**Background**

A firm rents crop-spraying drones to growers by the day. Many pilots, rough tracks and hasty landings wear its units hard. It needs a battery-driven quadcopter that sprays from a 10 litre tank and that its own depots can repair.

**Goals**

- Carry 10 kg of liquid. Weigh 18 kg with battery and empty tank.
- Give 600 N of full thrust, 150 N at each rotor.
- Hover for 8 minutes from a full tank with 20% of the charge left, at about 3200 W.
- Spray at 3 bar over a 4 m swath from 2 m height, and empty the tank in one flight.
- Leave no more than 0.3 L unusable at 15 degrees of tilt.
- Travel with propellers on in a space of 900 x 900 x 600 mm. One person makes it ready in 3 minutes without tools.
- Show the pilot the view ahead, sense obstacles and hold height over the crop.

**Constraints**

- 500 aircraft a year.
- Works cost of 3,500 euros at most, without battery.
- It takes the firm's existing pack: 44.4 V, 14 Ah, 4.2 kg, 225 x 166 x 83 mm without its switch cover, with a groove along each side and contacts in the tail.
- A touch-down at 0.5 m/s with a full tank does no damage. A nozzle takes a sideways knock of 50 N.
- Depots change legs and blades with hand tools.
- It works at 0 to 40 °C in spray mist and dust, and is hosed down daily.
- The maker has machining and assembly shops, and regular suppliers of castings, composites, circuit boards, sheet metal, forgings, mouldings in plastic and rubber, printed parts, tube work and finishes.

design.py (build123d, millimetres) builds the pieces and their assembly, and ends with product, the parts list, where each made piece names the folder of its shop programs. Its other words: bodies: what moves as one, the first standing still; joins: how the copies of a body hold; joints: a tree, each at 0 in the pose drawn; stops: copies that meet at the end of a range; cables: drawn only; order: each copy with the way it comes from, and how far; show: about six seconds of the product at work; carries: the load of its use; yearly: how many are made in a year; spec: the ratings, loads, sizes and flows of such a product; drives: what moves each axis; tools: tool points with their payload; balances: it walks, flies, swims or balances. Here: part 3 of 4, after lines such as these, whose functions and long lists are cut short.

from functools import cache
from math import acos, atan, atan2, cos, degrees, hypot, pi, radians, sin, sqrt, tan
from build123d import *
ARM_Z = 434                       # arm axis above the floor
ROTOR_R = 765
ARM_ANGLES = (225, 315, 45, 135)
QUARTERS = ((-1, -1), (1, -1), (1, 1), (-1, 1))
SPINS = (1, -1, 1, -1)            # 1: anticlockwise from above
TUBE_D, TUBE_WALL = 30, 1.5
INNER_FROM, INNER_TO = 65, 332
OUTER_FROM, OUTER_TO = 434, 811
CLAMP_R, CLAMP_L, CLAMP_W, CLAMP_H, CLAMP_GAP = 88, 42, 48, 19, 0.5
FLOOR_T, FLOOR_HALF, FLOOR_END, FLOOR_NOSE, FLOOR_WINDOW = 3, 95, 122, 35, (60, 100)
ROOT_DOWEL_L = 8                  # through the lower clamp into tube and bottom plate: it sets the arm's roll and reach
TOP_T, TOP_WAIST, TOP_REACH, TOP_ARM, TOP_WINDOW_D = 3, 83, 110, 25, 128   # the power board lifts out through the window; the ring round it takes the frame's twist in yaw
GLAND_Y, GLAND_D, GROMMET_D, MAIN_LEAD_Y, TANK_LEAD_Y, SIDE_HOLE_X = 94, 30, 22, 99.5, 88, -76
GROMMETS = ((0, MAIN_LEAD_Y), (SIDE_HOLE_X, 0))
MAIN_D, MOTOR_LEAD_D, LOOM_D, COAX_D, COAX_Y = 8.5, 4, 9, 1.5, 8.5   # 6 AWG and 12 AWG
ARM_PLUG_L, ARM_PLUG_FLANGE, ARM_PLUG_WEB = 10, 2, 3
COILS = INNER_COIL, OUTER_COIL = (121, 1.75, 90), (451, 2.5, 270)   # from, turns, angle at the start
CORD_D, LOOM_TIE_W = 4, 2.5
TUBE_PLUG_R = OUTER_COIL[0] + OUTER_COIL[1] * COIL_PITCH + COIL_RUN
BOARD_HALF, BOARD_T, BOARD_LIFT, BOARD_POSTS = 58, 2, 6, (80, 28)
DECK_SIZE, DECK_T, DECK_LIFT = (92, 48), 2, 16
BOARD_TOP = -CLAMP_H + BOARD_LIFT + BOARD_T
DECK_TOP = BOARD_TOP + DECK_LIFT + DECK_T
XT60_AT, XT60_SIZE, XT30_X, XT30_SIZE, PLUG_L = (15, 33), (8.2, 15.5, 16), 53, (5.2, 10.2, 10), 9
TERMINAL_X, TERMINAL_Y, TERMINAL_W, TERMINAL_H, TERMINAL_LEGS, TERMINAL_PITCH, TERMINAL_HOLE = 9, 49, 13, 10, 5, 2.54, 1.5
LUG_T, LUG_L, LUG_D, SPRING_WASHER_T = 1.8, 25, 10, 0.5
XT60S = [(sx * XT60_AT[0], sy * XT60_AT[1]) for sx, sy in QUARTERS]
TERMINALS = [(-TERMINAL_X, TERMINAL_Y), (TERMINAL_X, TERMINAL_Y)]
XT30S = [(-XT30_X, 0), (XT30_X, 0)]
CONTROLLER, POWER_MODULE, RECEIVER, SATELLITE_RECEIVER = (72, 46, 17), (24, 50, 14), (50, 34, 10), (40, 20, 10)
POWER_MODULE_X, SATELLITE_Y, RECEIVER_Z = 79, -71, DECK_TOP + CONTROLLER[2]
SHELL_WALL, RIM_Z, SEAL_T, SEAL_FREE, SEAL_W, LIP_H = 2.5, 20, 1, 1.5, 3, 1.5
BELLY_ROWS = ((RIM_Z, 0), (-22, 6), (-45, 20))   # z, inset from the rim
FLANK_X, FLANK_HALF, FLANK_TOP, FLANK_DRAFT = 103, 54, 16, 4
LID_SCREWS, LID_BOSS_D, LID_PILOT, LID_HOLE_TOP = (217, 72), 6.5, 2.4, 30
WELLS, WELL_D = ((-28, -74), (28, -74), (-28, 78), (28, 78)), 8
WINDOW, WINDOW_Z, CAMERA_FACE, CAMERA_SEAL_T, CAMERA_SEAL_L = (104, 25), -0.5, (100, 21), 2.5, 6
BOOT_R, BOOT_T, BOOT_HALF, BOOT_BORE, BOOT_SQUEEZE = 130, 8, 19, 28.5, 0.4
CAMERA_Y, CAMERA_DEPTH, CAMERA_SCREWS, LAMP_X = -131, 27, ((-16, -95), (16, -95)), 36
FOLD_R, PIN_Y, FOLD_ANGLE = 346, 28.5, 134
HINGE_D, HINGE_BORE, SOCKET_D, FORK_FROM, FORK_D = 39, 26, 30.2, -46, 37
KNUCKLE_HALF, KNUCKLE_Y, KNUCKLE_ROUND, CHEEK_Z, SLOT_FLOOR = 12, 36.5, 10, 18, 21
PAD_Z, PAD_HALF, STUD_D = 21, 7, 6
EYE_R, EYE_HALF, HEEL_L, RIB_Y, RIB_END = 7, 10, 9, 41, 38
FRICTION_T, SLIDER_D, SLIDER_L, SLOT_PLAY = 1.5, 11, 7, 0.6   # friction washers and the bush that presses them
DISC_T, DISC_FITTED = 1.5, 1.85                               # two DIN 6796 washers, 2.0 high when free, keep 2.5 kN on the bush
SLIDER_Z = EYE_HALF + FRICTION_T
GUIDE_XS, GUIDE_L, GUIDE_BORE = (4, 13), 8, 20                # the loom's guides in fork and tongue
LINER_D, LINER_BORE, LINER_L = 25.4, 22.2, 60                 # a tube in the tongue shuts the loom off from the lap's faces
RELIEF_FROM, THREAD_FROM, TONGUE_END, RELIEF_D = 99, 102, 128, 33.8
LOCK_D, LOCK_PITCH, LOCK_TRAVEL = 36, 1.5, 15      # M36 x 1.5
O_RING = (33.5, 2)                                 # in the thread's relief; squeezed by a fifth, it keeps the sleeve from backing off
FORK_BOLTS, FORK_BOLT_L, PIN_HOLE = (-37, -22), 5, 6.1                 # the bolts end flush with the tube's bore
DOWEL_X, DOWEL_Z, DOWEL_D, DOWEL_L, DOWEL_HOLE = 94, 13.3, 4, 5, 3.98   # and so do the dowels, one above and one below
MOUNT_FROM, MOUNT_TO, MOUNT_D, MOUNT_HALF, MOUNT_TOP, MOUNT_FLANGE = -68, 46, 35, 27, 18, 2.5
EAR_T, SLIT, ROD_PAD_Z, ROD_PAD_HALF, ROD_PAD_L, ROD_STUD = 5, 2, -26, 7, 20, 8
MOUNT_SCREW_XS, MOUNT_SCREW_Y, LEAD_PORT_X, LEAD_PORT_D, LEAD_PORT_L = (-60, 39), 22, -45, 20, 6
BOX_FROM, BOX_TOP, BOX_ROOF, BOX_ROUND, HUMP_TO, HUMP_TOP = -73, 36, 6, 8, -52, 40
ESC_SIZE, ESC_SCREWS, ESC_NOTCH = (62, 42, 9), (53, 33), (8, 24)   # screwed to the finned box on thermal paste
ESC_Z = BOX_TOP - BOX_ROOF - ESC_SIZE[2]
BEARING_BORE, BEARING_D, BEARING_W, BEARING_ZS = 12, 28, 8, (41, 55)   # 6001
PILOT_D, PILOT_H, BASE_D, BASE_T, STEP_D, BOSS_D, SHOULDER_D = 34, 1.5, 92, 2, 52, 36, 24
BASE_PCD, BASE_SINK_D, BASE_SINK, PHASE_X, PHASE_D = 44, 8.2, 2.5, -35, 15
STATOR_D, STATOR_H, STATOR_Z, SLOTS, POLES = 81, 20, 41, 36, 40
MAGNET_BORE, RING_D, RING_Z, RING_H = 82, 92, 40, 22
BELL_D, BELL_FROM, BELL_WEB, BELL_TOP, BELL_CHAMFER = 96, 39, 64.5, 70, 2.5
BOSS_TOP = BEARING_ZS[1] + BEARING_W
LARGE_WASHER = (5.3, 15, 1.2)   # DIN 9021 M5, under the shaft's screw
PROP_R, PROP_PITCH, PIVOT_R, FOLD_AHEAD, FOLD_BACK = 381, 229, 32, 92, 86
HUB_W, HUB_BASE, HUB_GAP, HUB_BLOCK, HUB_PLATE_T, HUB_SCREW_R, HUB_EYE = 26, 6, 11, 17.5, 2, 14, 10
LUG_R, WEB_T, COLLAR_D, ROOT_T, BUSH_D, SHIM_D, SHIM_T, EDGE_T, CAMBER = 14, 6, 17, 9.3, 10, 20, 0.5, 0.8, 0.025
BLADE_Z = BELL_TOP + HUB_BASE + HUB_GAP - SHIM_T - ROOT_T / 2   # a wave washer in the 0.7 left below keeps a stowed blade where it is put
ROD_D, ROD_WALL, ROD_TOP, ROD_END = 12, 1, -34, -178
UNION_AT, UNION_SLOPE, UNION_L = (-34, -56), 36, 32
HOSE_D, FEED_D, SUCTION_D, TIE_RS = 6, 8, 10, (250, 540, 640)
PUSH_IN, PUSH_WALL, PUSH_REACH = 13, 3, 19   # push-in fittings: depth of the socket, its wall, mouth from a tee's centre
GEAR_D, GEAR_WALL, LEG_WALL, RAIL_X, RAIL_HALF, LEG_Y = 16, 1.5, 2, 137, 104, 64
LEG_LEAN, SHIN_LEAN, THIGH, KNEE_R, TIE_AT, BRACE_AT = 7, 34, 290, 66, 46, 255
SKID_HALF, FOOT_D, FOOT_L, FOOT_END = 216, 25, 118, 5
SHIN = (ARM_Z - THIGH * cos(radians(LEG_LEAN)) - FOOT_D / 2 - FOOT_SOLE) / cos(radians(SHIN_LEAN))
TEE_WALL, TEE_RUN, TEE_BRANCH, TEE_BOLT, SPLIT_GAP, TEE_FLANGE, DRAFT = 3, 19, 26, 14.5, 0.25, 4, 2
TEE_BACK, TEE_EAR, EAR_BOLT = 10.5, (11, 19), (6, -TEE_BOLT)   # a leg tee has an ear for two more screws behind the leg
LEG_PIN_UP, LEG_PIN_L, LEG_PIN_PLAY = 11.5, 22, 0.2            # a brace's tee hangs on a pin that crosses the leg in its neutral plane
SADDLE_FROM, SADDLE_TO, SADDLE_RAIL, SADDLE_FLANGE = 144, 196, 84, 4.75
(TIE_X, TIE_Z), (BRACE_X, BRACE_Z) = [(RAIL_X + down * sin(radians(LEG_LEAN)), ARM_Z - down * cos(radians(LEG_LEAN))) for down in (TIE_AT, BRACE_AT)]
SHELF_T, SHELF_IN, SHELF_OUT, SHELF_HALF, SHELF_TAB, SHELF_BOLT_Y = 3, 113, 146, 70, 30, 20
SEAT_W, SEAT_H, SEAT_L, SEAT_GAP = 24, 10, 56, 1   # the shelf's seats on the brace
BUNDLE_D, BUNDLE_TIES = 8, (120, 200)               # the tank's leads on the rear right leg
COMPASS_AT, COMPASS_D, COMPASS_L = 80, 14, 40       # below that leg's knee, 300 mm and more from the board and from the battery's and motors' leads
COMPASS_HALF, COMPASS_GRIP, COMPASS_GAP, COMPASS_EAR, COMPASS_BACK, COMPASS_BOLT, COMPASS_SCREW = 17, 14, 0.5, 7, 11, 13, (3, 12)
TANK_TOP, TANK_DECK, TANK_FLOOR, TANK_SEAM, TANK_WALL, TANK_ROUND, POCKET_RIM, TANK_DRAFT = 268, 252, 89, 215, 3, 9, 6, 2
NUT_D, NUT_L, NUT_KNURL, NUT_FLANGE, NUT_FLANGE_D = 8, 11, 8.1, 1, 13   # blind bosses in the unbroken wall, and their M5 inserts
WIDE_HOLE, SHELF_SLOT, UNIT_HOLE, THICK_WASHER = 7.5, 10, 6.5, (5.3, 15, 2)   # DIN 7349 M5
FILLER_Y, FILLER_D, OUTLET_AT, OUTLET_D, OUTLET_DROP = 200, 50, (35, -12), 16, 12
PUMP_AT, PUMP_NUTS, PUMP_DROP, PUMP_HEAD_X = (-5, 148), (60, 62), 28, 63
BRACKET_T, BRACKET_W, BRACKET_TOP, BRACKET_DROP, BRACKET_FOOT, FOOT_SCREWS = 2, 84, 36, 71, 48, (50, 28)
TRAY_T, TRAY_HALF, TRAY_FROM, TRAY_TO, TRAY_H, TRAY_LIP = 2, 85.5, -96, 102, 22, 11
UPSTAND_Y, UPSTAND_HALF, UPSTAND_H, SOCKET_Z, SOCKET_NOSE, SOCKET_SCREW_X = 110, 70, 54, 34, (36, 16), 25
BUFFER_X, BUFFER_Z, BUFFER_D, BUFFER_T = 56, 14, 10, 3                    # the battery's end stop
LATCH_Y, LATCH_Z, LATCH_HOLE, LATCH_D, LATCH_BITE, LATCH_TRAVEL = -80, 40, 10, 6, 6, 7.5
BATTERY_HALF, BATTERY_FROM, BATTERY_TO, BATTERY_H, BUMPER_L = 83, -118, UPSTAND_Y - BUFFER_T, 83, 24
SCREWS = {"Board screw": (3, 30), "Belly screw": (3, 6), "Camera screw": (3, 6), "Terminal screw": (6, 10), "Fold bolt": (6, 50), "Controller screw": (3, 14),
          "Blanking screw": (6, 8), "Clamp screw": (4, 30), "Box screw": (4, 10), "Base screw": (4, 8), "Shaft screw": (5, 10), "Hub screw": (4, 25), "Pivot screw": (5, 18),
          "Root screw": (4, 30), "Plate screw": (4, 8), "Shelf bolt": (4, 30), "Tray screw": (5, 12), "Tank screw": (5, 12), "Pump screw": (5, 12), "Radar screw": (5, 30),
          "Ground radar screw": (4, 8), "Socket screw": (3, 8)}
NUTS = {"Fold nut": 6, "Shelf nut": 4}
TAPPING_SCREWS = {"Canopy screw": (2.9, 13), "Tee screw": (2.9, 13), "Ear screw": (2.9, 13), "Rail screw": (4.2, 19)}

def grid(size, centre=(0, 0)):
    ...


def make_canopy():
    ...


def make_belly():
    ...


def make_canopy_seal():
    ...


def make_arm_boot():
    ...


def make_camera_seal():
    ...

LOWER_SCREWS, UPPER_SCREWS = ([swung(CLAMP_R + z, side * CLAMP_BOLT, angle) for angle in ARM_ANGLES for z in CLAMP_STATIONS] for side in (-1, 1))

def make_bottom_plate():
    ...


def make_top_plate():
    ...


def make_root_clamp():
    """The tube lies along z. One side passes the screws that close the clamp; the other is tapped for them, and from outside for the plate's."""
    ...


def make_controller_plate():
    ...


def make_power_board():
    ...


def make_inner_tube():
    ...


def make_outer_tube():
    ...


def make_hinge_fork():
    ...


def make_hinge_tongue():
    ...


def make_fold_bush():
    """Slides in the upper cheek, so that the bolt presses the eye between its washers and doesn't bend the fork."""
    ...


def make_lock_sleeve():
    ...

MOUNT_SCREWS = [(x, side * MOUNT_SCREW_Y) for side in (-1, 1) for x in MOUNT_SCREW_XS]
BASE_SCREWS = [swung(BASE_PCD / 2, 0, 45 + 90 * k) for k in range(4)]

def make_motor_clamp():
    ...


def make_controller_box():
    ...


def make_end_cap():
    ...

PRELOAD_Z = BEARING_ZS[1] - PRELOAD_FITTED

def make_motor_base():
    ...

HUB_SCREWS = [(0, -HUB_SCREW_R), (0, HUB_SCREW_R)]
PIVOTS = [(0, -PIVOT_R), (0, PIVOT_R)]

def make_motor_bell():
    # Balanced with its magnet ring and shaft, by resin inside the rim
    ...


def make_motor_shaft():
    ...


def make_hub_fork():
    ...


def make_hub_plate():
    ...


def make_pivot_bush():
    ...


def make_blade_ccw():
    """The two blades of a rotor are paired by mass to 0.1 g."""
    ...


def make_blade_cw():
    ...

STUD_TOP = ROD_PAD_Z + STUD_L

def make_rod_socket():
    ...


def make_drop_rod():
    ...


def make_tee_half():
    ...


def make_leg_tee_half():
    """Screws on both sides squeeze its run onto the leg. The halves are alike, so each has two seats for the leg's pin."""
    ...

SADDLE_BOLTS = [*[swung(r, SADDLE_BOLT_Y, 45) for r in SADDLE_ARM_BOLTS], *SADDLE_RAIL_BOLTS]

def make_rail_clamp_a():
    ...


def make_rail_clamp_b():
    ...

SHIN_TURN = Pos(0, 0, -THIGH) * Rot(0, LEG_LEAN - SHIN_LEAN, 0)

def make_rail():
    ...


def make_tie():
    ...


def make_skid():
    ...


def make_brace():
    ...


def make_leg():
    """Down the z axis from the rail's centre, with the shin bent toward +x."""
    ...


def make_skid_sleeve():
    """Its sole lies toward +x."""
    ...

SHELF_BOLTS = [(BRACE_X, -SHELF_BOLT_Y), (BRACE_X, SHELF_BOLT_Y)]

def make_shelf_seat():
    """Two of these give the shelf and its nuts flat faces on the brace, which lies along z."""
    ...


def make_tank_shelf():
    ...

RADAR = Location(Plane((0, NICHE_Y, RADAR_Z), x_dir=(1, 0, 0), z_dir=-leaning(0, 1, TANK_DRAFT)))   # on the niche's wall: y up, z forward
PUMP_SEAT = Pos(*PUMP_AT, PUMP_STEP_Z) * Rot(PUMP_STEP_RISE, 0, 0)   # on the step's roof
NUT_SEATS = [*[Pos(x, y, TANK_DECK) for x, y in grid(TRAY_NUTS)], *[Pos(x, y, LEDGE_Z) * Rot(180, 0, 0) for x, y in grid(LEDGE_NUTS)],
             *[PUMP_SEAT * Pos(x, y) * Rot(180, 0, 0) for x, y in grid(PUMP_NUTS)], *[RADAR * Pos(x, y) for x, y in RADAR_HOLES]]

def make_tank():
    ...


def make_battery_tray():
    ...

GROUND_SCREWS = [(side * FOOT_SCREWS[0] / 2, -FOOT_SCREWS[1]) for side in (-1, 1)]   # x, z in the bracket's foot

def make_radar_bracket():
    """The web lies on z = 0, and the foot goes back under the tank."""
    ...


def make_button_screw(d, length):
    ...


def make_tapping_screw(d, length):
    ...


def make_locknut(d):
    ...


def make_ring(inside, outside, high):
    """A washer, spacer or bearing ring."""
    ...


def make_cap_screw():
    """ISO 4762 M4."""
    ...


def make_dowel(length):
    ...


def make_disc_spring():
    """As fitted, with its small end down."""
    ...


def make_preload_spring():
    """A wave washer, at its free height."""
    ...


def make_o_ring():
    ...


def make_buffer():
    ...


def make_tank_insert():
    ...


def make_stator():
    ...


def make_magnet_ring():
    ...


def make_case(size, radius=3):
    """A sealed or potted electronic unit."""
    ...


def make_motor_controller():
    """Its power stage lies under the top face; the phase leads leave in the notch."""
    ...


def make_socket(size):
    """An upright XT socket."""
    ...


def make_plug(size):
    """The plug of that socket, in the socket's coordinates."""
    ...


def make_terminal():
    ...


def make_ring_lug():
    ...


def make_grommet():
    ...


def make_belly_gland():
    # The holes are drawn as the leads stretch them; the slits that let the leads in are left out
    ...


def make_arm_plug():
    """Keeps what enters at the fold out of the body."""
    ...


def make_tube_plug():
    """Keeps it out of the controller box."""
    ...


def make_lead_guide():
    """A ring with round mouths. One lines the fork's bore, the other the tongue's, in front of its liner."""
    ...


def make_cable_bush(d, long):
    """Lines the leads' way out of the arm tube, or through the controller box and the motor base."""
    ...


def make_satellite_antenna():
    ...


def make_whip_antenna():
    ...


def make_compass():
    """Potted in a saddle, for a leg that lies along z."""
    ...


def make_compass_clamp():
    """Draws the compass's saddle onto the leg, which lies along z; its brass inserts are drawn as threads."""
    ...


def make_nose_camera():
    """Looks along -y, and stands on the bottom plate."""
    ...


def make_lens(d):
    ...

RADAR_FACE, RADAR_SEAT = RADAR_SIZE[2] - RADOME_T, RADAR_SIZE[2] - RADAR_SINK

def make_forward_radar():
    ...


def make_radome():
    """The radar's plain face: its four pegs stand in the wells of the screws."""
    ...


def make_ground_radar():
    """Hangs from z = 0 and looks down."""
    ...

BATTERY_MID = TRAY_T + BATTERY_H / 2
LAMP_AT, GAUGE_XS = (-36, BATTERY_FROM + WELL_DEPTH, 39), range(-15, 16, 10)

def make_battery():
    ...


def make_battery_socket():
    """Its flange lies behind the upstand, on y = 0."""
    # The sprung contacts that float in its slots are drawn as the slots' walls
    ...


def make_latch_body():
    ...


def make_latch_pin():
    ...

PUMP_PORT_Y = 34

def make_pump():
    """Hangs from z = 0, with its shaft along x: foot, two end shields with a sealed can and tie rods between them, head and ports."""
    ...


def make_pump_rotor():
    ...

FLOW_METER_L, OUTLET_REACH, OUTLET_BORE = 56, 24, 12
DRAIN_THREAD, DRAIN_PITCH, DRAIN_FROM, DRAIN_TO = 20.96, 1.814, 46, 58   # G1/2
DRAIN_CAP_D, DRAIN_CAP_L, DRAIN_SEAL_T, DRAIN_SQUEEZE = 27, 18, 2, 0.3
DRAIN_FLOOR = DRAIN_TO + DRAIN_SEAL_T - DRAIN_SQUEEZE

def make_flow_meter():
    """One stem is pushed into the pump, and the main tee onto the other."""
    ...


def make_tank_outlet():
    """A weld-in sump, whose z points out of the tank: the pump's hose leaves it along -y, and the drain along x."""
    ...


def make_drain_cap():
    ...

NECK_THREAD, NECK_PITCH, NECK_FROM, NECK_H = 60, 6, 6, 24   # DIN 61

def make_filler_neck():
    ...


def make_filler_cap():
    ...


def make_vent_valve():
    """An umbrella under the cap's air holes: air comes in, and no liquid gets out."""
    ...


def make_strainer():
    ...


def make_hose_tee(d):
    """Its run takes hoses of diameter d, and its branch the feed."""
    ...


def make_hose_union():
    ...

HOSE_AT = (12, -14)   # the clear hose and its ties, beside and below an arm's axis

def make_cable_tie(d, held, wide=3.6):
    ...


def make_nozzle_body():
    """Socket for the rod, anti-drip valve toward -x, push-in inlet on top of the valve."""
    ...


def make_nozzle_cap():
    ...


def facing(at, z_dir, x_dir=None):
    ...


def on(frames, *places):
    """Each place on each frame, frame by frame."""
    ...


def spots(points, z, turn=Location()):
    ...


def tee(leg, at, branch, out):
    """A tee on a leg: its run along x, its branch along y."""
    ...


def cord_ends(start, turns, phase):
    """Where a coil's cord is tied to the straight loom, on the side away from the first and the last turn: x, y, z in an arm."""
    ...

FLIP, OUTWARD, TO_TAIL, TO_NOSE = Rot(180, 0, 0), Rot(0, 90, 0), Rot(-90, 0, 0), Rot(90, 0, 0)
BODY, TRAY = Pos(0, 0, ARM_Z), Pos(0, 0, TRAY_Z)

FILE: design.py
ARMS = [BODY * Rot(0, 0, angle) for angle in ARM_ANGLES]
FOLDS, MOTORS = on(ARMS, Pos(FOLD_R, 0)), on(ARMS, Pos(ROTOR_R, 0))
SIDES = [Rot(0, 0, 0), Rot(0, 0, 180)]
BLADES = on(MOTORS, *[Pos(x, y, BLADE_Z) * Rot(0, 0, 90 * y / PIVOT_R) for x, y in PIVOTS])
HUB_TOP = BELL_TOP + HUB_BASE + HUB_GAP + HUB_PLATE_T
LEGS = on(SIDES, *[Pos(RAIL_X, y, ARM_Z) * Rot(0, -LEG_LEAN, 0) for y in (-LEG_Y, LEG_Y)])
END_TEES = [place for leg in LEGS for place in (tee(leg, (0, 0, 0), (0, 0, -1), (1, 0, 0)), tee(leg * SHIN_TURN, (0, 0, -SHIN), (0, 0, 1), (1, 0, 0)))]
LEG_TEES = [tee(leg, (0, 0, -down), (0, inward, 0), (1, 0, 0)) for leg, inward in zip(LEGS, (1, -1, 1, -1)) for down in (TIE_AT, BRACE_AT)]
END_HALVES, LEG_HALVES = (on(tees, Location(), Rot(0, 180, 0)) for tees in (END_TEES, LEG_TEES))
SKIDS = on(LEGS[::2], SHIN_TURN * Pos(0, LEG_Y, -SHIN))
BUNDLE_LEG = LEGS[2]
SADDLES = [BODY * side for side in SIDES]
PUMP = PUMP_SEAT * Pos(0, 0, -NUT_FLANGE)
OUTLET = Pos(*OUTLET_AT, TANK_FLOOR) * FLIP
DRAIN = OUTLET * Pos(DRAIN_FROM, 0, OUTLET_DROP) * OUTWARD
COMPASS = BUNDLE_LEG * SHIN_TURN * facing((0, 0, -COMPASS_AT), (0, 0, 1), (0, -1, 0))
# The first and the last tie lie behind the webs of the plugs; the two between them travel with the loom
TIE_SHIFTS = (-ARM_PLUG_WEB - LOOM_TIE_W / 2, 0, 0, ARM_PLUG_WEB + LOOM_TIE_W / 2)
LOOM_TIES = [(x + shift, y, z) for (x, y, z), shift in zip(cord_ends(*INNER_COIL) + cord_ends(*OUTER_COIL), TIE_SHIFTS)]
BRACKET = RADAR * Pos(0, 0, NUT_FLANGE)
GROUND_RADAR = BRACKET * Pos(0, -BRACKET_DROP, -FOOT_SCREWS[1]) * TO_TAIL
LATCH = TRAY * Pos(-TRAY_HALF, LATCH_Y, LATCH_Z) * Rot(0, -90, 0)
FILLER = Pos(0, FILLER_Y, TANK_TOP)
FLOW_METER = PUMP * Pos(PUMP_HEAD_X, PUMP_PORT_Y, -PUMP_DROP) * TO_TAIL
MAIN_TEE, SIDE_TEE_D = FLOW_METER * Pos(0, 0, FLOW_METER_L + PUSH_REACH - PUSH_IN), HOSE_D + 2 * PUSH_WALL   # the tees
SIDE_TEE_X = TIE_X - (GEAR_D + SIDE_TEE_D) / 2
UNION = Pos(UNION_AT[0], 0, UNION_AT[1]) * Rot(0, 90 + UNION_SLOPE, 0)
LAMP_FACE = CAMERA_Y + 3
DISC_Z, BLADE_SEAT = SLIDER_Z + SLIDER_L, BELL_TOP + HUB_BASE - BLADE_Z

AT = {
    "Canopy": [BODY], "Belly": [BODY], "Canopy seal": [BODY * Pos(0, 0, RIM_Z)],
    "Canopy screw": on([BODY], *spots(grid(LID_SCREWS), FLANK_TOP, FLIP)),
    "Belly screw": on([BODY], *spots(WELLS, -CLAMP_H - FLOOR_T - SHELL_WALL, FLIP)),
    "Belly gland": [BODY * Pos(0, GLAND_Y, BELLY_ROWS[-1][0])], "Grommet": on([BODY], *spots(GROMMETS, -CLAMP_H - FLOOR_T)),
    "Arm boot": on(ARMS, facing((BOOT_R, 0, 0), (1, 0, 0), (0, 1, 0))), "Arm plug": on(ARMS, facing((INNER_FROM, 0, 0), (1, 0, 0), (0, 1, 0))),
    "Bottom plate": [BODY * Pos(0, 0, -CLAMP_H - FLOOR_T)], "Top plate": [BODY * Pos(0, 0, CLAMP_H)],
    "Root clamp": on(ARMS, *[facing((CLAMP_R, 0, 0), (1, 0, 0), (0, side, 0)) for side in (-1, 1)]),
    "Root dowel": on(ARMS, Pos(CLAMP_R, 0, TUBE_WALL - TUBE_D / 2 - ROOT_DOWEL_L)),
    "Root screw": on([BODY], *spots(UPPER_SCREWS, CLAMP_H + TOP_T), *spots(LOWER_SCREWS, -CLAMP_H - FLOOR_T, FLIP)),
    "Plate screw": on([BODY], *spots(LOWER_SCREWS, CLAMP_H + TOP_T), *spots(UPPER_SCREWS, -CLAMP_H - FLOOR_T, FLIP)),
    "Board spacer": on([BODY], *spots(grid(BOARD_POSTS), -CLAMP_H)), "Power board": [BODY * Pos(0, 0, BOARD_TOP - BOARD_T)],
    "Plate spacer": on([BODY], *spots(grid(BOARD_POSTS), BOARD_TOP)), "Controller plate": [BODY * Pos(0, 0, DECK_TOP - DECK_T)],
    "Board screw": on([BODY], *spots(grid(BOARD_POSTS), DECK_TOP)),
    "Motor socket": on([BODY], *spots(XT60S, BOARD_TOP)), "Motor plug": on([BODY], *spots(XT60S, BOARD_TOP)),
    "Supply socket": on([BODY], *spots(XT30S, BOARD_TOP)), "Supply plug": on([BODY], *spots(XT30S, BOARD_TOP)),
    "Terminal": on([BODY], *spots(TERMINALS, BOARD_TOP)), "Ring lug": on([BODY], *spots(TERMINALS, BOARD_TOP + TERMINAL_H)),
    "Terminal washer": on([BODY], *spots(TERMINALS, BOARD_TOP + TERMINAL_H + LUG_T)),
    "Terminal screw": on([BODY], *spots(TERMINALS, BOARD_TOP + TERMINAL_H + LUG_T + SPRING_WASHER_T)),
    "Flight controller": [BODY * Pos(0, 0, DECK_TOP)], "Power module": [BODY * Pos(POWER_MODULE_X, 0, -CLAMP_H)],
    "Receiver": [BODY * Pos(0, 0, RECEIVER_Z)], "Satellite receiver": [BODY * Pos(0, SATELLITE_Y, -CLAMP_H)],
    "Nose camera": [BODY], "Camera lens": [BODY * Pos(0, LAMP_FACE, WINDOW_Z) * TO_NOSE],
    "Headlamp": [BODY * Pos(x, LAMP_FACE, WINDOW_Z) * TO_NOSE for x in (-LAMP_X, LAMP_X)],
    "Camera screw": on([BODY], *spots(CAMERA_SCREWS, 3 - CLAMP_H)), "Camera seal": [BODY * Pos(0, CAMERA_Y - 0.5, WINDOW_Z) * TO_TAIL],

    "Inner tube": on(ARMS, Pos(INNER_FROM, 0)), "Hinge fork": FOLDS, "Hinge tongue": FOLDS, "Lock sleeve": FOLDS, "Outer tube": on(ARMS, Pos(OUTER_FROM, 0)),
    "Fork bolt": on(FOLDS, *[Pos(x, 0, -FORK_D / 2) * FLIP for x in FORK_BOLTS]), "Lead guide": on(FOLDS, *[Pos(x, 0) * OUTWARD for x in GUIDE_XS]),
    "Lead liner": on(FOLDS, Pos(GUIDE_XS[1] + GUIDE_L, (HINGE_BORE - LINER_D) / 2 - 0.05) * OUTWARD),
    "Tube plug": on(ARMS, facing((TUBE_PLUG_R + ARM_PLUG_L, 0, 0), (-1, 0, 0), (0, -1, 0))),
    "Loom tie": [arm * facing((x, 0, 0), (1, 0, 0), (0, sx * sy * y, z)) for arm, (sx, sy) in zip(ARMS, QUARTERS) for x, y, z in LOOM_TIES],
    "Fold bush": on(FOLDS, Pos(0, PIN_Y, SLIDER_Z)), "Fold bolt": on(FOLDS, Pos(0, PIN_Y, DISC_Z + 2 * DISC_FITTED)), "Fold nut": on(FOLDS, Pos(0, PIN_Y, -CHEEK_Z) * FLIP),
    "Fold spring": on(FOLDS, Pos(0, PIN_Y, DISC_Z), Pos(0, PIN_Y, DISC_Z + 2 * DISC_FITTED) * FLIP), "Lock ring": on(FOLDS, Pos((RELIEF_FROM + THREAD_FROM) / 2, 0) * OUTWARD),

    "Fold washer": on(FOLDS, Pos(0, PIN_Y, EYE_HALF), FLIP * Pos(0, -PIN_Y, EYE_HALF)), "Tongue dowel": on(FOLDS, Pos(DOWEL_X, 0, DOWEL_Z), FLIP * Pos(DOWEL_X, 0, DOWEL_Z)),
    "Satellite antenna": on(FOLDS[:2], Pos(0, 0, PAD_Z)), "Blanking screw": on(FOLDS[2:], Pos(0, 0, PAD_Z)), "Whip antenna": on(FOLDS, Pos(0, 0, -PAD_Z) * FLIP),

    "Motor clamp": MOTORS, "Controller box": MOTORS, "End cap": on(MOTORS, Pos(MOUNT_TO, 0) * OUTWARD),
    "Motor controller": on(MOTORS, Pos(0, 0, ESC_Z)), "Controller screw": on(MOTORS, *spots(grid(ESC_SCREWS), ESC_Z, FLIP)),
    "Clamp screw": on(MOTORS, *spots(MOUNT_SCREWS[:2], -SLIT / 2 - EAR_T, FLIP)), "Box screw": on(MOTORS, *spots(MOUNT_SCREWS[2:], MOUNT_TOP - MOUNT_FLANGE, FLIP)),
    "Motor base": MOTORS, "Base screw": on(MOTORS, *spots(BASE_SCREWS, BOX_TOP - BOX_ROOF + BASE_SINK, FLIP)), "Stator": on(MOTORS, Pos(0, 0, STATOR_Z)),
    "Lead bush": on(MOTORS, Pos(PHASE_X, 0, BOX_TOP - BOX_ROOF)), "Port bush": on(MOTORS, Pos(LEAD_PORT_X, 0, MOUNT_TOP) * FLIP),
    "Bearing outer ring": on(MOTORS, *[Pos(0, 0, z) for z in BEARING_ZS]), "Bearing inner ring": on(MOTORS, *[Pos(0, 0, z) for z in BEARING_ZS]),
    "Bearing spacer": on(MOTORS, Pos(0, 0, BEARING_ZS[0] + BEARING_W)), "Bearing spring": on(MOTORS, Pos(0, 0, PRELOAD_Z)),
    "Motor bell": MOTORS, "Motor shaft": MOTORS, "Magnet ring": on(MOTORS, Pos(0, 0, RING_Z)), "Shaft shim": on(MOTORS, Pos(0, 0, BOSS_TOP)),
    "Shaft washer": on(MOTORS, Pos(0, 0, BEARING_ZS[0]) * FLIP), "Shaft screw": on(MOTORS, Pos(0, 0, BEARING_ZS[0] - LARGE_WASHER[2]) * FLIP),
    "Hub fork": on(MOTORS, Pos(0, 0, BELL_TOP)), "Hub plate": on(MOTORS, Pos(0, 0, HUB_TOP - HUB_PLATE_T)),
    "Hub screw": on(MOTORS, *spots(HUB_SCREWS, HUB_TOP)), "Pivot screw": on(MOTORS, *spots(PIVOTS, HUB_TOP)),
    "Pivot bush": on(BLADES, Pos(0, 0, BLADE_SEAT)), "Blade spring": on(BLADES, Pos(0, 0, BLADE_SEAT)),
    "Blade washer": on(BLADES, Pos(0, 0, -ROOT_T / 2 - SHIM_T), Pos(0, 0, ROOT_T / 2)),
    "Blade CCW": [place for k, place in enumerate(BLADES) if SPINS[k // 2] > 0], "Blade CW": [place for k, place in enumerate(BLADES) if SPINS[k // 2] < 0],

    "Rod socket": MOTORS, "Drop rod": on(MOTORS, Pos(0, 0, ROD_END)), "Nozzle body": MOTORS, "Nozzle cap": MOTORS, "Hose union": on(MOTORS, UNION),
    "Hose tie": on(ARMS, *[facing((r, 0, 0), (1, 0, 0), (0, *HOSE_AT)) for r in TIE_RS]),
    "Main tee": [MAIN_TEE], "Side tee": on(SIDES, Pos(SIDE_TEE_X, 0, TIE_Z) * Rot(0, 0, 90)),
    "Tee tie": on(SIDES, *[facing((TIE_X, side * PUSH_IN, TIE_Z), (0, 1, 0), (-1, 0, 0)) for side in (-1, 1)]),
    "Lead tie": [BUNDLE_LEG * facing((0, 0, -down), (0, 0, 1), (0, -1, 0)) for down in BUNDLE_TIES],
    "Compass": [COMPASS], "Compass clamp": [COMPASS * Rot(0, 0, 90)],
    "Compass screw": on([COMPASS], *[Pos(COMPASS_EAR, y, 0) * OUTWARD for y in (-COMPASS_BOLT, COMPASS_BOLT)]),

    "Rail clamp A": on(SADDLES, Location(), FLIP), "Rail clamp B": on(SADDLES, FLIP, Location()),
    "Rail screw": on(on(SADDLES, Location(), FLIP), *spots(SADDLE_BOLTS, SADDLE_FLANGE)),
    "Rail": on(LEGS[::2], Pos(0, LEG_Y, 0) * TO_TAIL), "Leg": LEGS, "Skid": on(SKIDS, TO_TAIL),
    "Tie": on(LEGS[::2], Pos(0, LEG_Y, -TIE_AT) * TO_TAIL), "Brace": on(LEGS[::2], Pos(0, LEG_Y, -BRACE_AT) * TO_TAIL),
    "Skid sleeve": [facing(skid.position + (0, end * (SKID_HALF + FOOT_END - FOOT_L), 0), (0, end, 0), (0, 0, -1)) for skid in SKIDS for end in (-1, 1)],
    "Tee half": END_HALVES, "Leg tee half": LEG_HALVES, "Tee screw": on([*END_HALVES, *LEG_HALVES], Pos(TEE_BOLT, TEE_BOLT, TEE_FLANGE)),
    "Ear screw": on(LEG_HALVES, Pos(*EAR_BOLT, TEE_FLANGE)), "Leg pin": on(LEGS, Pos(0, -LEG_PIN_L / 2, LEG_PIN_UP - BRACE_AT) * TO_TAIL),
    "Shelf seat": on(SIDES, *[Pos(BRACE_X, 0, BRACE_Z) * turn for turn in (TO_NOSE, TO_TAIL)]), "Tank shelf": on(SIDES, Pos(0, 0, BRACE_Z + SEAT_H)),
    "Shelf bolt": on(SIDES, *spots(SHELF_BOLTS, BRACE_Z + SEAT_H + SHELF_T)), "Shelf nut": on(SIDES, *spots(SHELF_BOLTS, BRACE_Z - SEAT_H, FLIP)),

    "Tank": [Location()], "Tank insert": NUT_SEATS,
    "Tray washer": on(NUT_SEATS[:4], Pos(0, 0, NUT_FLANGE + TRAY_T)), "Tray screw": on(NUT_SEATS[:4], Pos(0, 0, NUT_FLANGE + TRAY_T + THICK_WASHER[2])),
    "Tank washer": on(NUT_SEATS[4:8], Pos(0, 0, NUT_FLANGE + SHELF_T)), "Tank screw": on(NUT_SEATS[4:8], Pos(0, 0, NUT_FLANGE + SHELF_T + THICK_WASHER[2])),
    "Pump screw": on(NUT_SEATS[8:12], Pos(0, 0, NUT_FLANGE + 3)), "Radar screw": on(NUT_SEATS[12:], Pos(0, 0, NUT_FLANGE + BRACKET_T + RADAR_SEAT)),
    "Filler neck": [FILLER], "Filler cap": [FILLER], "Vent valve": [FILLER * Pos(0, 0, NECK_H)], "Strainer": [FILLER], "Tank outlet": [OUTLET],
    "Drain cap": [DRAIN], "Drain seal": [DRAIN * Pos(0, 0, DRAIN_FLOOR - DRAIN_FROM - DRAIN_SEAL_T)],
    "Pump": [PUMP], "Pump rotor": [PUMP * Pos(0, 0, -PUMP_DROP)], "Flow meter": [FLOW_METER],
    "Radar bracket": [BRACKET], "Forward radar": [BRACKET * Pos(0, 0, BRACKET_T)], "Radome": [BRACKET * Pos(0, 0, BRACKET_T + RADAR_FACE)], "Ground radar": [GROUND_RADAR],
    "Ground radar screw": [GROUND_RADAR * Pos(x, 0, BRACKET_T) for x, _ in GROUND_SCREWS],
    "Battery tray": [TRAY], "Battery": [TRAY], "Battery lamp": [TRAY * Pos(*LAMP_AT) * TO_NOSE], "Latch body": [LATCH], "Latch pin": [LATCH],
    "Battery socket": [TRAY * Pos(0, UPSTAND_Y + TRAY_T, SOCKET_Z)], "Battery buffer": [TRAY * Pos(x, UPSTAND_Y, BUFFER_Z) * TO_TAIL for x in (-BUFFER_X, BUFFER_X)],
    "Socket screw": [TRAY * Pos(x, UPSTAND_Y, SOCKET_Z) * TO_NOSE for x in (-SOCKET_SCREW_X, SOCKET_SCREW_X)],
}


def placed(name, piece):
    return [place * piece for place in AT[name]]


if __name__ == "__main__":
    assembly = Compound(children=[
        *placed("Canopy", make_canopy()),  # Canopy
        *placed("Belly", make_belly()),  # Belly
        *placed("Canopy seal", make_canopy_seal()),  # Canopy seal
        *placed("Canopy screw", make_tapping_screw(*TAPPING_SCREWS["Canopy screw"])),  # Canopy screw
        *placed("Belly screw", make_button_screw(*SCREWS["Belly screw"])),  # Belly screw
        *placed("Belly gland", make_belly_gland()),  # Belly gland
        *placed("Grommet", make_grommet()),  # Grommet
        *placed("Arm boot", make_arm_boot()),  # Arm boot
        *placed("Arm plug", make_arm_plug()),  # Arm plug
        *placed("Bottom plate", make_bottom_plate()),  # Bottom plate
        *placed("Top plate", make_top_plate()),  # Top plate
        *placed("Root clamp", make_root_clamp()),  # Root clamp
        *placed("Root dowel", make_dowel(ROOT_DOWEL_L)),  # Root dowel
        *placed("Root screw", make_button_screw(*SCREWS["Root screw"])),  # Root screw
        *placed("Plate screw", make_button_screw(*SCREWS["Plate screw"])),  # Plate screw
        *placed("Board spacer", make_ring(3.2, 6, BOARD_LIFT)),  # Board spacer
        *placed("Power board", make_power_board()),  # Power board
        *placed("Plate spacer", make_ring(3.2, 6, DECK_LIFT)),  # Plate spacer
        *placed("Controller plate", make_controller_plate()),  # Controller plate
        *placed("Board screw", make_button_screw(*SCREWS["Board screw"])),  # Board screw
        *placed("Motor socket", make_socket(XT60_SIZE)),  # Motor socket
        *placed("Motor plug", make_plug(XT60_SIZE)),  # Motor plug
        *placed("Supply socket", make_socket(XT30_SIZE)),  # Supply socket
        *placed("Supply plug", make_plug(XT30_SIZE)),  # Supply plug
        *placed("Terminal", make_terminal()),  # Terminal
        *placed("Ring lug", make_ring_lug()),  # Ring lug
        *placed("Terminal washer", make_ring(6.4, 12, SPRING_WASHER_T)),  # Terminal washer
        *placed("Terminal screw", make_button_screw(*SCREWS["Terminal screw"])),  # Terminal screw
        *placed("Flight controller", make_case(CONTROLLER)),  # Flight controller
        *placed("Power module", make_case(POWER_MODULE)),  # Power module
        *placed("Receiver", make_case(RECEIVER)),  # Receiver
        *placed("Satellite receiver", make_case(SATELLITE_RECEIVER)),  # Satellite receiver
        *placed("Nose camera", make_nose_camera()),  # Nose camera
        *placed("Camera lens", make_lens(12)),  # Camera lens
        *placed("Headlamp", make_lens(15)),  # Headlamp
        *placed("Camera screw", make_button_screw(*SCREWS["Camera screw"])),  # Camera screw
        *placed("Camera seal", make_camera_seal()),  # Camera seal
        *placed("Inner tube", make_inner_tube()),  # Inner tube
        *placed("Hinge fork", make_hinge_fork()),  # Hinge fork
        *placed("Hinge tongue", make_hinge_tongue()),  # Hinge tongue
        *placed("Lock sleeve", make_lock_sleeve()),  # Lock sleeve
        *placed("Lock ring", make_o_ring()),  # Lock ring
        *placed("Outer tube", make_outer_tube()),  # Outer tube
        *placed("Fork bolt", make_cap_screw()),  # Fork bolt
        *placed("Lead guide", make_lead_guide()),  # Lead guide
        *placed("Lead liner", make_ring(LINER_BORE, LINER_D, LINER_L)),  # Lead liner
        *placed("Tube plug", make_tube_plug()),  # Tube plug
        *placed("Loom tie", make_cable_tie(LOOM_D, CORD_D, LOOM_TIE_W)),  # Loom tie
        *placed("Fold bush", make_fold_bush()),  # Fold bush
        *placed("Fold spring", make_disc_spring()),  # Fold spring
        *placed("Fold bolt", make_button_screw(*SCREWS["Fold bolt"])),  # Fold bolt
        *placed("Fold nut", make_locknut(NUTS["Fold nut"])),  # Fold nut
        *placed("Fold washer", make_ring(6.4, 2 * EYE_R, FRICTION_T)),  # Fold washer
        *placed("Tongue dowel", make_dowel(DOWEL_L)),  # Tongue dowel
        *placed("Satellite antenna", make_satellite_antenna()),  # Satellite antenna
        *placed("Blanking screw", make_button_screw(*SCREWS["Blanking screw"])),  # Blanking screw
        *placed("Whip antenna", make_whip_antenna()),  # Whip antenna
        *placed("Motor clamp", make_motor_clamp()),  # Motor clamp
        *placed("Controller box", make_controller_box()),  # Controller box
        *placed("Motor controller", make_motor_controller()),  # Motor controller
        *placed("Controller screw", make_button_screw(*SCREWS["Controller screw"])),  # Controller screw
        *placed("End cap", make_end_cap()),  # End cap
        *placed("Clamp screw", make_button_screw(*SCREWS["Clamp screw"])),  # Clamp screw
        *placed("Box screw", make_button_screw(*SCREWS["Box screw"])),  # Box screw
        *placed("Motor base", make_motor_base()),  # Motor base
        *placed("Base screw", make_button_screw(*SCREWS["Base screw"])),  # Base screw
        *placed("Stator", make_stator()),  # Stator
        *placed("Lead bush", make_cable_bush(PHASE_D, BOX_ROOF + BASE_T)),  # Lead bush
        *placed("Port bush", make_cable_bush(LEAD_PORT_D, LEAD_PORT_L)),  # Port bush
        *placed("Bearing outer ring", make_ring(17.7, BEARING_D, BEARING_W)),  # Bearing outer ring
        *placed("Bearing inner ring", make_ring(BEARING_BORE, 17.1, BEARING_W)),  # Bearing inner ring
        *placed("Bearing spacer", make_ring(12.2, 16, BEARING_ZS[1] - BEARING_ZS[0] - BEARING_W)),  # Bearing spacer
        *placed("Bearing spring", make_preload_spring()),  # Bearing spring
        *placed("Motor bell", make_motor_bell()),  # Motor bell
        *placed("Motor shaft", make_motor_shaft()),  # Motor shaft
        *placed("Magnet ring", make_magnet_ring()),  # Magnet ring
        *placed("Shaft shim", make_ring(12.2, 16, BELL_WEB - BOSS_TOP)),  # Shaft shim
        *placed("Shaft washer", make_ring(*LARGE_WASHER)),  # Shaft washer
        *placed("Shaft screw", make_button_screw(*SCREWS["Shaft screw"])),  # Shaft screw
        *placed("Hub fork", make_hub_fork()),  # Hub fork
        *placed("Hub plate", make_hub_plate()),  # Hub plate
        *placed("Hub screw", make_button_screw(*SCREWS["Hub screw"])),  # Hub screw
        *placed("Pivot screw", make_button_screw(*SCREWS["Pivot screw"])),  # Pivot screw
        *placed("Pivot bush", make_pivot_bush()),  # Pivot bush
        *placed("Blade washer", make_ring(BUSH_D + 0.2, SHIM_D, SHIM_T)),  # Blade washer
        *placed("Blade spring", make_ring(10.5, 20, SPRING_WASHER_T)),  # Blade spring
        *placed("Blade CCW", make_blade_ccw()),  # Blade CCW
        *placed("Blade CW", make_blade_cw()),  # Blade CW
        *placed("Rod socket", make_rod_socket()),  # Rod socket
        *placed("Drop rod", make_drop_rod()),  # Drop rod
        *placed("Nozzle body", make_nozzle_body()),  # Nozzle body
        *placed("Nozzle cap", make_nozzle_cap()),  # Nozzle cap
        *placed("Hose union", make_hose_union()),  # Hose union
        *placed("Hose tie", make_cable_tie(TUBE_D, HOSE_D + 1)),  # Hose tie
        *placed("Main tee", make_hose_tee(FEED_D)),  # Main tee
        *placed("Side tee", make_hose_tee(HOSE_D)),  # Side tee
        *placed("Tee tie", make_cable_tie(GEAR_D, SIDE_TEE_D)),  # Tee tie
        *placed("Lead tie", make_cable_tie(GEAR_D, BUNDLE_D)),  # Lead tie
        *placed("Compass", make_compass()),  # Compass
        *placed("Compass clamp", make_compass_clamp()),  # Compass clamp
        *placed("Compass screw", make_button_screw(*COMPASS_SCREW)),  # Compass screw
        *placed("Rail clamp A", make_rail_clamp_a()),  # Rail clamp A
        *placed("Rail clamp B", make_rail_clamp_b()),  # Rail clamp B
        *placed("Rail screw", make_tapping_screw(*TAPPING_SCREWS["Rail screw"])),  # Rail screw
        *placed("Rail", make_rail()),  # Rail
        *placed("Leg", make_leg()),  # Leg
        *placed("Skid", make_skid()),  # Skid
        *placed("Tie", make_tie()),  # Tie
        *placed("Brace", make_brace()),  # Brace
        *placed("Skid sleeve", make_skid_sleeve()),  # Skid sleeve
        *placed("Tee half", make_tee_half()),  # Tee half
        *placed("Leg tee half", make_leg_tee_half()),  # Leg tee half
        *placed("Tee screw", make_tapping_screw(*TAPPING_SCREWS["Tee screw"])),  # Tee screw
        *placed("Ear screw", make_tapping_screw(*TAPPING_SCREWS["Ear screw"])),  # Ear screw
        *placed("Leg pin", make_dowel(LEG_PIN_L)),  # Leg pin
        *placed("Shelf seat", make_shelf_seat()),  # Shelf seat
        *placed("Tank shelf", make_tank_shelf()),  # Tank shelf
        *placed("Shelf bolt", make_button_screw(*SCREWS["Shelf bolt"])),  # Shelf bolt
        *placed("Shelf nut", make_locknut(NUTS["Shelf nut"])),  # Shelf nut
        *placed("Tank", make_tank()),  # Tank
        *placed("Tank insert", make_tank_insert()),  # Tank insert
        *placed("Tray washer", make_ring(*THICK_WASHER)),  # Tray washer
        *placed("Tank washer", make_ring(*THICK_WASHER)),  # Tank washer
        *placed("Tray screw", make_button_screw(*SCREWS["Tray screw"])),  # Tray screw
        *placed("Tank screw", make_button_screw(*SCREWS["Tank screw"])),  # Tank screw
        *placed("Pump screw", make_button_screw(*SCREWS["Pump screw"])),  # Pump screw
        *placed("Radar screw", make_button_screw(*SCREWS["Radar screw"])),  # Radar screw
        *placed("Filler neck", make_filler_neck()),  # Filler neck
        *placed("Filler cap", make_filler_cap()),  # Filler cap
        *placed("Vent valve", make_vent_valve()),  # Vent valve
        *placed("Strainer", make_strainer()),  # Strainer
        *placed("Tank outlet", make_tank_outlet()),  # Tank outlet
        *placed("Drain cap", make_drain_cap()),  # Drain cap
        *placed("Drain seal", make_ring(OUTLET_BORE, DRAIN_THREAD, DRAIN_SEAL_T)),  # Drain seal
        *placed("Pump", make_pump()),  # Pump
        *placed("Pump rotor", make_pump_rotor()),  # Pump rotor
        *placed("Flow meter", make_flow_meter()),  # Flow meter
        *placed("Radar bracket", make_radar_bracket()),  # Radar bracket
        *placed("Forward radar", make_forward_radar()),  # Forward radar
        *placed("Radome", make_radome()),  # Radome
        *placed("Ground radar", make_ground_radar()),  # Ground radar
        *placed("Ground radar screw", make_button_screw(*SCREWS["Ground radar screw"])),  # Ground radar screw
        *placed("Battery tray", make_battery_tray()),  # Battery tray
        *placed("Battery", make_battery()),  # Battery
        *placed("Battery lamp", make_lens(11)),  # Battery lamp
        *placed("Latch body", make_latch_body()),  # Latch body
        *placed("Latch pin", make_latch_pin()),  # Latch pin
        *placed("Battery socket", make_battery_socket()),  # Battery socket
        *placed("Battery buffer", make_buffer()),  # Battery buffer
        *placed("Socket screw", make_button_screw(*SCREWS["Socket screw"])),  # Socket screw
    ])


# ================================================================ the product
def copies(name, group=0, groups=1):
    """The names of a piece's copies, or of one of several equal groups of them (an arm's, a side's)."""
    each = len(AT[name]) // groups
    return [f"{name}-{group * each + n + 1}" for n in range(each)]


def of_arm(k, *names):
    return [copy for name in names for copy in copies(name, k, 4)]


def blades_of(k):
    return copies("Blade CCW" if SPINS[k] > 0 else "Blade CW", k // 2, 2)


def point(frame, *at):
    return [round(v, 3) for v in (frame * Pos(*at)).position]


def way(frame, *along):
    return [round(v, 5) for v in ((frame * Pos(*along)).position - frame.position).normalized()]


def own_axis(copy):
    name, _, number = copy.rpartition("-")
    return way(AT[name][int(number) - 1], 0, 0, 1)


def put(names, come, travel=60, **more):
    return {"put": names, "from": come, "travel": travel, **more}


def driven(names, travel=60):
    """Steps for screws, nuts and inserts, each along its own axis; those that go the same way go together."""
    ways = {}
    for name in names:
        ways.setdefault(tuple(own_axis(name)), []).append(name)
    return [put(together, list(come), travel) for come, together in ways.items()]


def group(name, steps, come, travel=80):
    return [{"group": name, "steps": steps}, put([f"@{name}"], come, travel)]


def made(name, material, finish, **more):
    return {name: {"folder": name.lower().replace(" ", "_"), "material": material, "finish": finish, **more}}


def unit(what, finish, material, grams, **more):
    return {"bought": what, "finish": finish, "material": material, "grams": grams, **more}


def thread(male, d, pitch, start, end):
    return {"male": male, "d": d, "pitch": pitch, "from": list(start), "to": list(end)}


ALLOY, NYLON, STAINLESS = "aluminium 6061-T6", "PA6-GF30", "stainless steel 304"
BLACK, GREY, CARBON, MOULDED, RED = "#1d1e20 anodised", "#3c3e41 anodised", "#2a2d31 anodised", "#232426 plastic", "#e01c1c plastic"
MOTOR = "frameless outrunner motor 8120, 110 rpm/V, 12S 52 V 60 A"
BATTERY = "smart lithium polymer battery 12S 44.4 V 14 Ah in a hard case, with protection, thermistor, switch and a gauge that reports on CAN"
CAMERA, NOZZLE = "FPV camera with two LED lamps, 12 V 8 W, IP67", "spray nozzle with anti-drip valve and 110 degree flat fan tip"   # order the tip in size 02: 0.8 L/min at 3 bar
PUMP_UNIT, PLUNGER = "brushless motor with diaphragm pump head and controller, 12S 52 V 60 W, 5 L/min free, 3.2 L/min at 4 bar, IP67", "self-clinching spring plunger 6 mm"
COMPASS_UNIT = "potted three-axis CAN compass with a two-part clamp for 16 mm tube, 5 V 0.2 W, IP67"
CAP, DRAIN_CAP = "screw cap DIN 61 with liner and one-way vent valve", "screw cap G1/2 with flat seal"
ABOVE, BELOW = [0, 0, 1], [0, 0, -1]
OTHERWISE_LOCKED = ("Fold bolt", "Shelf bolt", "Terminal screw")   # by a locknut or a spring washer

pieces = {
    **made("Canopy", "ASA", RED), **made("Belly", "ASA", RED), **made("Canopy seal", "foam", "black rubber"), **made("Arm boot", "rubber EPDM", "black rubber"),
    **made("Camera seal", "rubber EPDM", "black rubber"), **made("Fold bush", "stainless steel 303", "stainless steel"), **made("Shelf seat", ALLOY, BLACK),
    **made("Bottom plate", ALLOY, BLACK), **made("Top plate", ALLOY, BLACK), **made("Controller plate", ALLOY, BLACK), **made("Root clamp", ALLOY, BLACK),
    **made("Power board", "FR4", "green plastic"), **made("Inner tube", ALLOY, CARBON), **made("Outer tube", ALLOY, CARBON), **made("Hinge fork", ALLOY, GREY),
    **made("Hinge tongue", ALLOY, GREY, threads=[thread(True, LOCK_D, LOCK_PITCH, (THREAD_FROM, 0, 0), (TONGUE_END, 0, 0))]),
    **made("Lock sleeve", ALLOY, GREY, threads=[thread(False, LOCK_D, LOCK_PITCH, (THREAD_FROM, 0, 0), (TONGUE_END, 0, 0))]),
    **made("Motor clamp", ALLOY, GREY, threads=[thread(False, ROD_STUD, 1.25, (0, 0, ROD_PAD_Z), (0, 0, -TUBE_D / 2))]),
    **made("Controller box", ALLOY, GREY), **made("End cap", "TPE", MOULDED), **made("Motor base", ALLOY, BLACK), **made("Motor bell", ALLOY, GREY),
    **made("Motor shaft", "stainless steel 303", "stainless steel"), **made("Hub fork", ALLOY, BLACK), **made("Hub plate", STAINLESS, "stainless steel"),
    **made("Pivot bush", "stainless steel 303", "stainless steel"), **made("Blade CCW", NYLON, "#38393b plastic"), **made("Blade CW", NYLON, "#38393b plastic"),
    **made("Rod socket", ALLOY, BLACK, threads=[thread(True, ROD_STUD, 1.25, (0, 0, ROD_PAD_Z + 2), (0, 0, STUD_TOP))]), **made("Drop rod", ALLOY, BLACK),
    **made("Rail clamp A", NYLON, "#3c3e41 plastic"), **made("Rail clamp B", NYLON, "#3c3e41 plastic"), **made("Tee half", NYLON, MOULDED), **made("Leg tee half", NYLON, MOULDED),
    **made("Rail", ALLOY, BLACK), **made("Tie", ALLOY, BLACK), **made("Brace", ALLOY, BLACK), **made("Skid", ALLOY, BLACK), **made("Leg", ALLOY, BLACK),
    **made("Skid sleeve", "foam", "#303133 rubber"), **made("Tank shelf", ALLOY, BLACK), **made("Tank", "HDPE", "#e6ecf0 plastic"),
    **made("Battery tray", "aluminium 5052-H32", GREY), **made("Radar bracket", "aluminium 5052-H32", BLACK),
    **{name: {"bought": f"ISO7380 M{d}x{length} A2" + " with locking patch" * (name not in OTHERWISE_LOCKED)} for name, (d, length) in SCREWS.items()},
    **{name: {"bought": f"ISO10511 M{d}", "material": STAINLESS} for name, d in NUTS.items()},
    **{name: {"bought": f"TAPPING {d}x{length} A2"} for name, (d, length) in TAPPING_SCREWS.items()},
    "Fold washer": unit("friction washer 6.4 x 14 x 1.5", "#4a3626 plastic", "phenolic laminate", 0.3),
    "Fold spring": unit("conical spring washer DIN 6796 M6", "zinc steel", "spring steel", 1.4), "Lock ring": {"bought": "ORING {}x{}".format(*O_RING), "material": "rubber NBR"},
    "Fork bolt": {"bought": f"ISO4762 M4x{FORK_BOLT_L} A2 with locking patch"}, "Terminal washer": {"bought": "DIN137 M6"}, "Blade spring": {"bought": "DIN137 M10"},
    "Tongue dowel": {"bought": f"ISO2338 {DOWEL_D}x{DOWEL_L}"}, "Root dowel": {"bought": f"ISO2338 {DOWEL_D}x{ROOT_DOWEL_L}"},
    "Leg pin": {"bought": f"ISO2338 {DOWEL_D}x{LEG_PIN_L} A2", "material": STAINLESS}, "Lead liner": unit("nylon tube 25.4 x 22.2, 60 long", "black plastic", "PA6", 8),
    "Lead guide": unit("nylon cable bush 25.8 x 20 x 8", "black plastic", "PA6", 1.6), "Battery buffer": {"bought": f"FOOT {BUFFER_D}x{BUFFER_T}"},
    "Bearing spacer": unit("ground spacer ring 12.2 x 16 x 6", "stainless steel", STAINLESS, 4),
    "Bearing spring": unit("bearing preload wave washer 22 x 27.5 x 0.5, three waves, 1.9 mm free", "stainless steel", "stainless spring steel 301", 0.8, flexible=True),
    "Bearing outer ring": {"bought": "BEARING 6001"}, "Bearing inner ring": {"bought": "BEARING 6001"},
    "Shaft shim": unit("shim ring 12.2 x 16 x 1.5", "stainless steel", STAINLESS, 1),
    **{name: unit("thick washer DIN 7349 M5", "stainless steel", STAINLESS, 2.4) for name in ("Tray washer", "Tank washer")},
    "Shaft washer": unit("large washer DIN 9021 M5", "stainless steel", STAINLESS, 1.4),
    "Blade washer": unit("PTFE thrust washer 10 x 20 x 0.5", "#303133 plastic", "PTFE", 0.3),
    "Board spacer": unit("nylon spacer 3.2 x 6 x 6", "white plastic", "PA6", 0.2), "Plate spacer": unit("nylon spacer 3.2 x 6 x 16", "white plastic", "PA6", 0.3),
    "Tank insert": unit("knurled heat-set insert M5 with flange", "stainless steel", "stainless steel 316", 4, threads=[thread(False, 5, 0.8, (0, 0, NUT_FLANGE), (0, 0, -NUT_L))]),
    "Grommet": unit("rubber grommet 22 x 18", "black rubber", "rubber EPDM", 2), "Belly gland": unit("slit multi-cable grommet 30 mm", "black rubber", "rubber EPDM", 5),
    "Arm plug": unit("slit multi-cable tube plug 27 mm", "black rubber", "rubber EPDM", 4.5), "Tube plug": unit("slit two-cable tube plug 27 mm, without flange", "black rubber", "rubber EPDM", 3.5),
    "Loom tie": unit("cable tie 2.5 x 100", "black plastic", "PA6", 0.2, flexible=True),
    **{name: unit("cable tie 3.6 x 150", "black plastic", "PA6", 0.5, flexible=True) for name in ("Hose tie", "Tee tie", "Lead tie")},
    "Lead bush": unit("rubber cable bush 15 x 13.6", "black rubber", "rubber EPDM", 0.4), "Port bush": unit("rubber cable bush 20 x 18.6", "black rubber", "rubber EPDM", 0.5),
    "Stator": unit(MOTOR, "copper", "electrical steel M270-35A", 340), "Magnet ring": unit(MOTOR, "steel", "mild steel S235", 175),
    "Motor controller": unit("potted field-oriented motor controller 60 V 80 A with heat spreader", "black plastic", "aluminium 6061-T6", 70),
    "Flight controller": unit("flight controller with gyroscopes, accelerometers and barometer, 5 V 3 W", GREY, "aluminium 6061-T6", 87),
    "Power module": unit("power module 60 V to 12 V 3 A and 5 V 3 A, which measures the battery's voltage", BLACK, "aluminium 6061-T6", 40),
    "Receiver": unit("radio for control, telemetry and video, 2.4 GHz, four antenna ports, 12 V 4 W", BLACK, "aluminium 6061-T6", 32),
    "Satellite receiver": unit("GNSS receiver with two antenna ports for heading, 5 V 1 W", MOULDED, "ABS", 16),
    "Compass": unit(COMPASS_UNIT, MOULDED, "PC", 12),
    "Compass clamp": unit(COMPASS_UNIT, MOULDED, NYLON, 5, threads=[thread(False, 3, 0.5, (x, COMPASS_GAP, 0), (x, COMPASS_BACK, 0)) for x in (-COMPASS_BOLT, COMPASS_BOLT)]),
    "Compass screw": {"bought": "ISO7380 M{}x{} brass with locking patch".format(*COMPASS_SCREW), "material": "brass C360"},
    "Motor socket": unit("XT60-F socket 60 A", "yellow plastic", "PA6", 5), "Motor plug": unit("XT60 plug 60 A", "yellow plastic", "PA6", 4),
    "Supply socket": unit("XT30UPB-F socket 30 A", "yellow plastic", "PA6", 1.2), "Supply plug": unit("XT30 plug 30 A", "yellow plastic", "PA6", 1),
    "Terminal": unit("solder-in screw terminal M6 250 A", "tin", "brass C360", 13, threads=[thread(False, 6, 1, (0, 0, TERMINAL_H), (0, 0, 1))]),
    "Ring lug": unit("crimp ring lug 16 mm2 M6", "tin", "copper", 9),
    "Nose camera": unit(CAMERA, "#2c2e30 plastic", "PC", 95), "Camera lens": unit(CAMERA, "#0c0d12 plastic", "glass", 1), "Headlamp": unit(CAMERA, "chrome", "PC", 1),

    "Satellite antenna": unit("helix GNSS antenna with M6 stud", MOULDED, "PC", 22, threads=[thread(True, STUD_D, 1, (0, 0, 0), (0, 0, -8))]),
    "Whip antenna": unit("whip antenna 2.4 GHz with M6 stud", MOULDED, "TPE", 8, threads=[thread(True, STUD_D, 1, (0, 0, 0), (0, 0, -8))]),
    "Forward radar": unit("obstacle radar 24 GHz, 12 V 3 W, IP67", "#303133 plastic", "PC", 152), "Radome": unit("push-on radome, as sold with the obstacle radar", "#3c3e41 plastic", "PC", 18),
    "Ground radar": unit("terrain radar 24 GHz, 12 V 2 W, IP67", "#303133 plastic", "PC", 130, threads=[thread(False, 4, 0.7, (x, 0, 0), (x, 0, -9)) for x, _ in GROUND_SCREWS]),
    "Battery": unit(BATTERY, "#1b1c1d plastic", "PC-ABS V0", 4200), "Battery lamp": unit(BATTERY, "#20d9a0 plastic", "PC", 1),
    "Battery socket": unit("blind-mate battery socket 60 V 300 A with four signal contacts for CAN, floating contacts and potted leads, IP67", MOULDED, "PA6-GF30 V0", 70, threads=[thread(False, 3, 0.5, (x, 0, 0), (x, 9, 0)) for x in (-SOCKET_SCREW_X, SOCKET_SCREW_X)]),
    "Latch body": unit(PLUNGER, "stainless steel", "stainless steel 303", 13), "Latch pin": unit(PLUNGER, "black plastic", "stainless steel 303", 9),
    "Pump": unit(PUMP_UNIT, MOULDED, NYLON, 300), "Pump rotor": unit(PUMP_UNIT, BLACK, "mild steel S235", 88),
    "Flow meter": unit("turbine flow meter 0.3 to 6 L/min, 5 V", MOULDED, "acetal (POM)", 35),
    "Tank outlet": unit("weld-in tank sump, with a push-in port for 10 mm hose and a G1/2 drain", "white plastic", "HDPE", 18,
                        threads=[thread(True, DRAIN_THREAD, DRAIN_PITCH, (DRAIN_FROM, 0, OUTLET_DROP), (DRAIN_TO, 0, OUTLET_DROP))]),
    "Drain cap": unit(DRAIN_CAP, MOULDED, "PP", 6, threads=[thread(False, DRAIN_THREAD, DRAIN_PITCH, (0, 0, 0), (0, 0, DRAIN_TO - DRAIN_FROM))]),
    "Drain seal": unit(DRAIN_CAP, "black rubber", "rubber FKM", 0.8),
    "Strainer": unit("basket strainer DIN 61, 50 mesh", "white plastic", "PP", 8),
    "Filler neck": unit("weld-on tank neck DIN 61", "white plastic", "HDPE", 20, threads=[thread(True, NECK_THREAD, NECK_PITCH, (0, 0, NECK_FROM), (0, 0, NECK_H))]),
    "Vent valve": unit(CAP, "black rubber", "rubber FKM", 0.3),
    "Filler cap": unit(CAP, MOULDED, "HDPE", 20, threads=[thread(False, NECK_THREAD, NECK_PITCH, (0, 0, NECK_FROM), (0, 0, NECK_H))]),
    "Main tee": unit("push-in tee 8 mm", MOULDED, "acetal (POM)", 9), "Side tee": unit("push-in reducing tee 6-8-6 mm", MOULDED, "acetal (POM)", 7),
    "Hose union": unit("push-in union 6 mm", MOULDED, "acetal (POM)", 5),
    "Nozzle body": unit(NOZZLE, MOULDED, NYLON, 24), "Nozzle cap": unit(NOZZLE, "#c9c832 plastic", "acetal (POM)", 5),
}

bodies = {"frame": ["Bottom plate-1"], "battery": ["Battery-1", "Battery lamp-1"], "latch": ["Latch pin-1"], "pump rotor": ["Pump rotor-1"], "filler cap": ["Filler cap-1", "Vent valve-1"],
          "drain cap": ["Drain cap-1", "Drain seal-1"]}
joints = [
    {"name": "latch", "type": "slide", "on": "frame", "moves": "latch", "at": point(LATCH, 0, 0, 0), "axis": [-1, 0, 0], "range": [0, LATCH_TRAVEL]},
    {"name": "battery", "type": "slide", "on": "frame", "moves": "battery", "at": point(TRAY, 0, 0, BATTERY_MID), "axis": [0, -1, 0], "range": [0, BATTERY_TO - TRAY_FROM],
     "after": {"latch": LATCH_TRAVEL}, "comes_out": True, "holds_by": ["Latch pin-1", "Battery-1"]},
    {"name": "pump", "type": "hinge", "on": "frame", "moves": "pump rotor", "at": point(PUMP, 0, 0, -PUMP_DROP), "axis": [1, 0, 0]},
    {"name": "filler cap", "type": "screw", "on": "frame", "moves": "filler cap", "at": point(FILLER, 0, 0, 0), "axis": ABOVE, "pitch": NECK_PITCH,
     "range": [0, 360 * (NECK_H - NECK_FROM) / NECK_PITCH], "comes_out": True},
    {"name": "drain cap", "type": "screw", "on": "frame", "moves": "drain cap", "at": point(DRAIN, 0, 0, 0), "axis": [1, 0, 0], "pitch": DRAIN_PITCH,
     "range": [0, round(360 * (DRAIN_TO - DRAIN_FROM) / DRAIN_PITCH)], "comes_out": True, "holds_by": ["Drain seal-1", "Tank outlet-1"]},
]
stops = [{"joint": "battery", "at": 0, "between": ["Battery-1", "Battery buffer-1"]}, {"joint": "latch", "at": 0, "between": ["Latch pin-1", "Latch body-1"]},
         {"joint": "filler cap", "at": 0, "between": ["Filler cap-1", "Filler neck-1"]}, {"joint": "drain cap", "at": 0, "between": ["Drain cap-1", "Tank outlet-1"]}]
drives = [{"joint": "pump", "by": ["Pump-1", "Pump rotor-1"], "rated": 0.19, "peak": 0.45, "speed": 18000}]
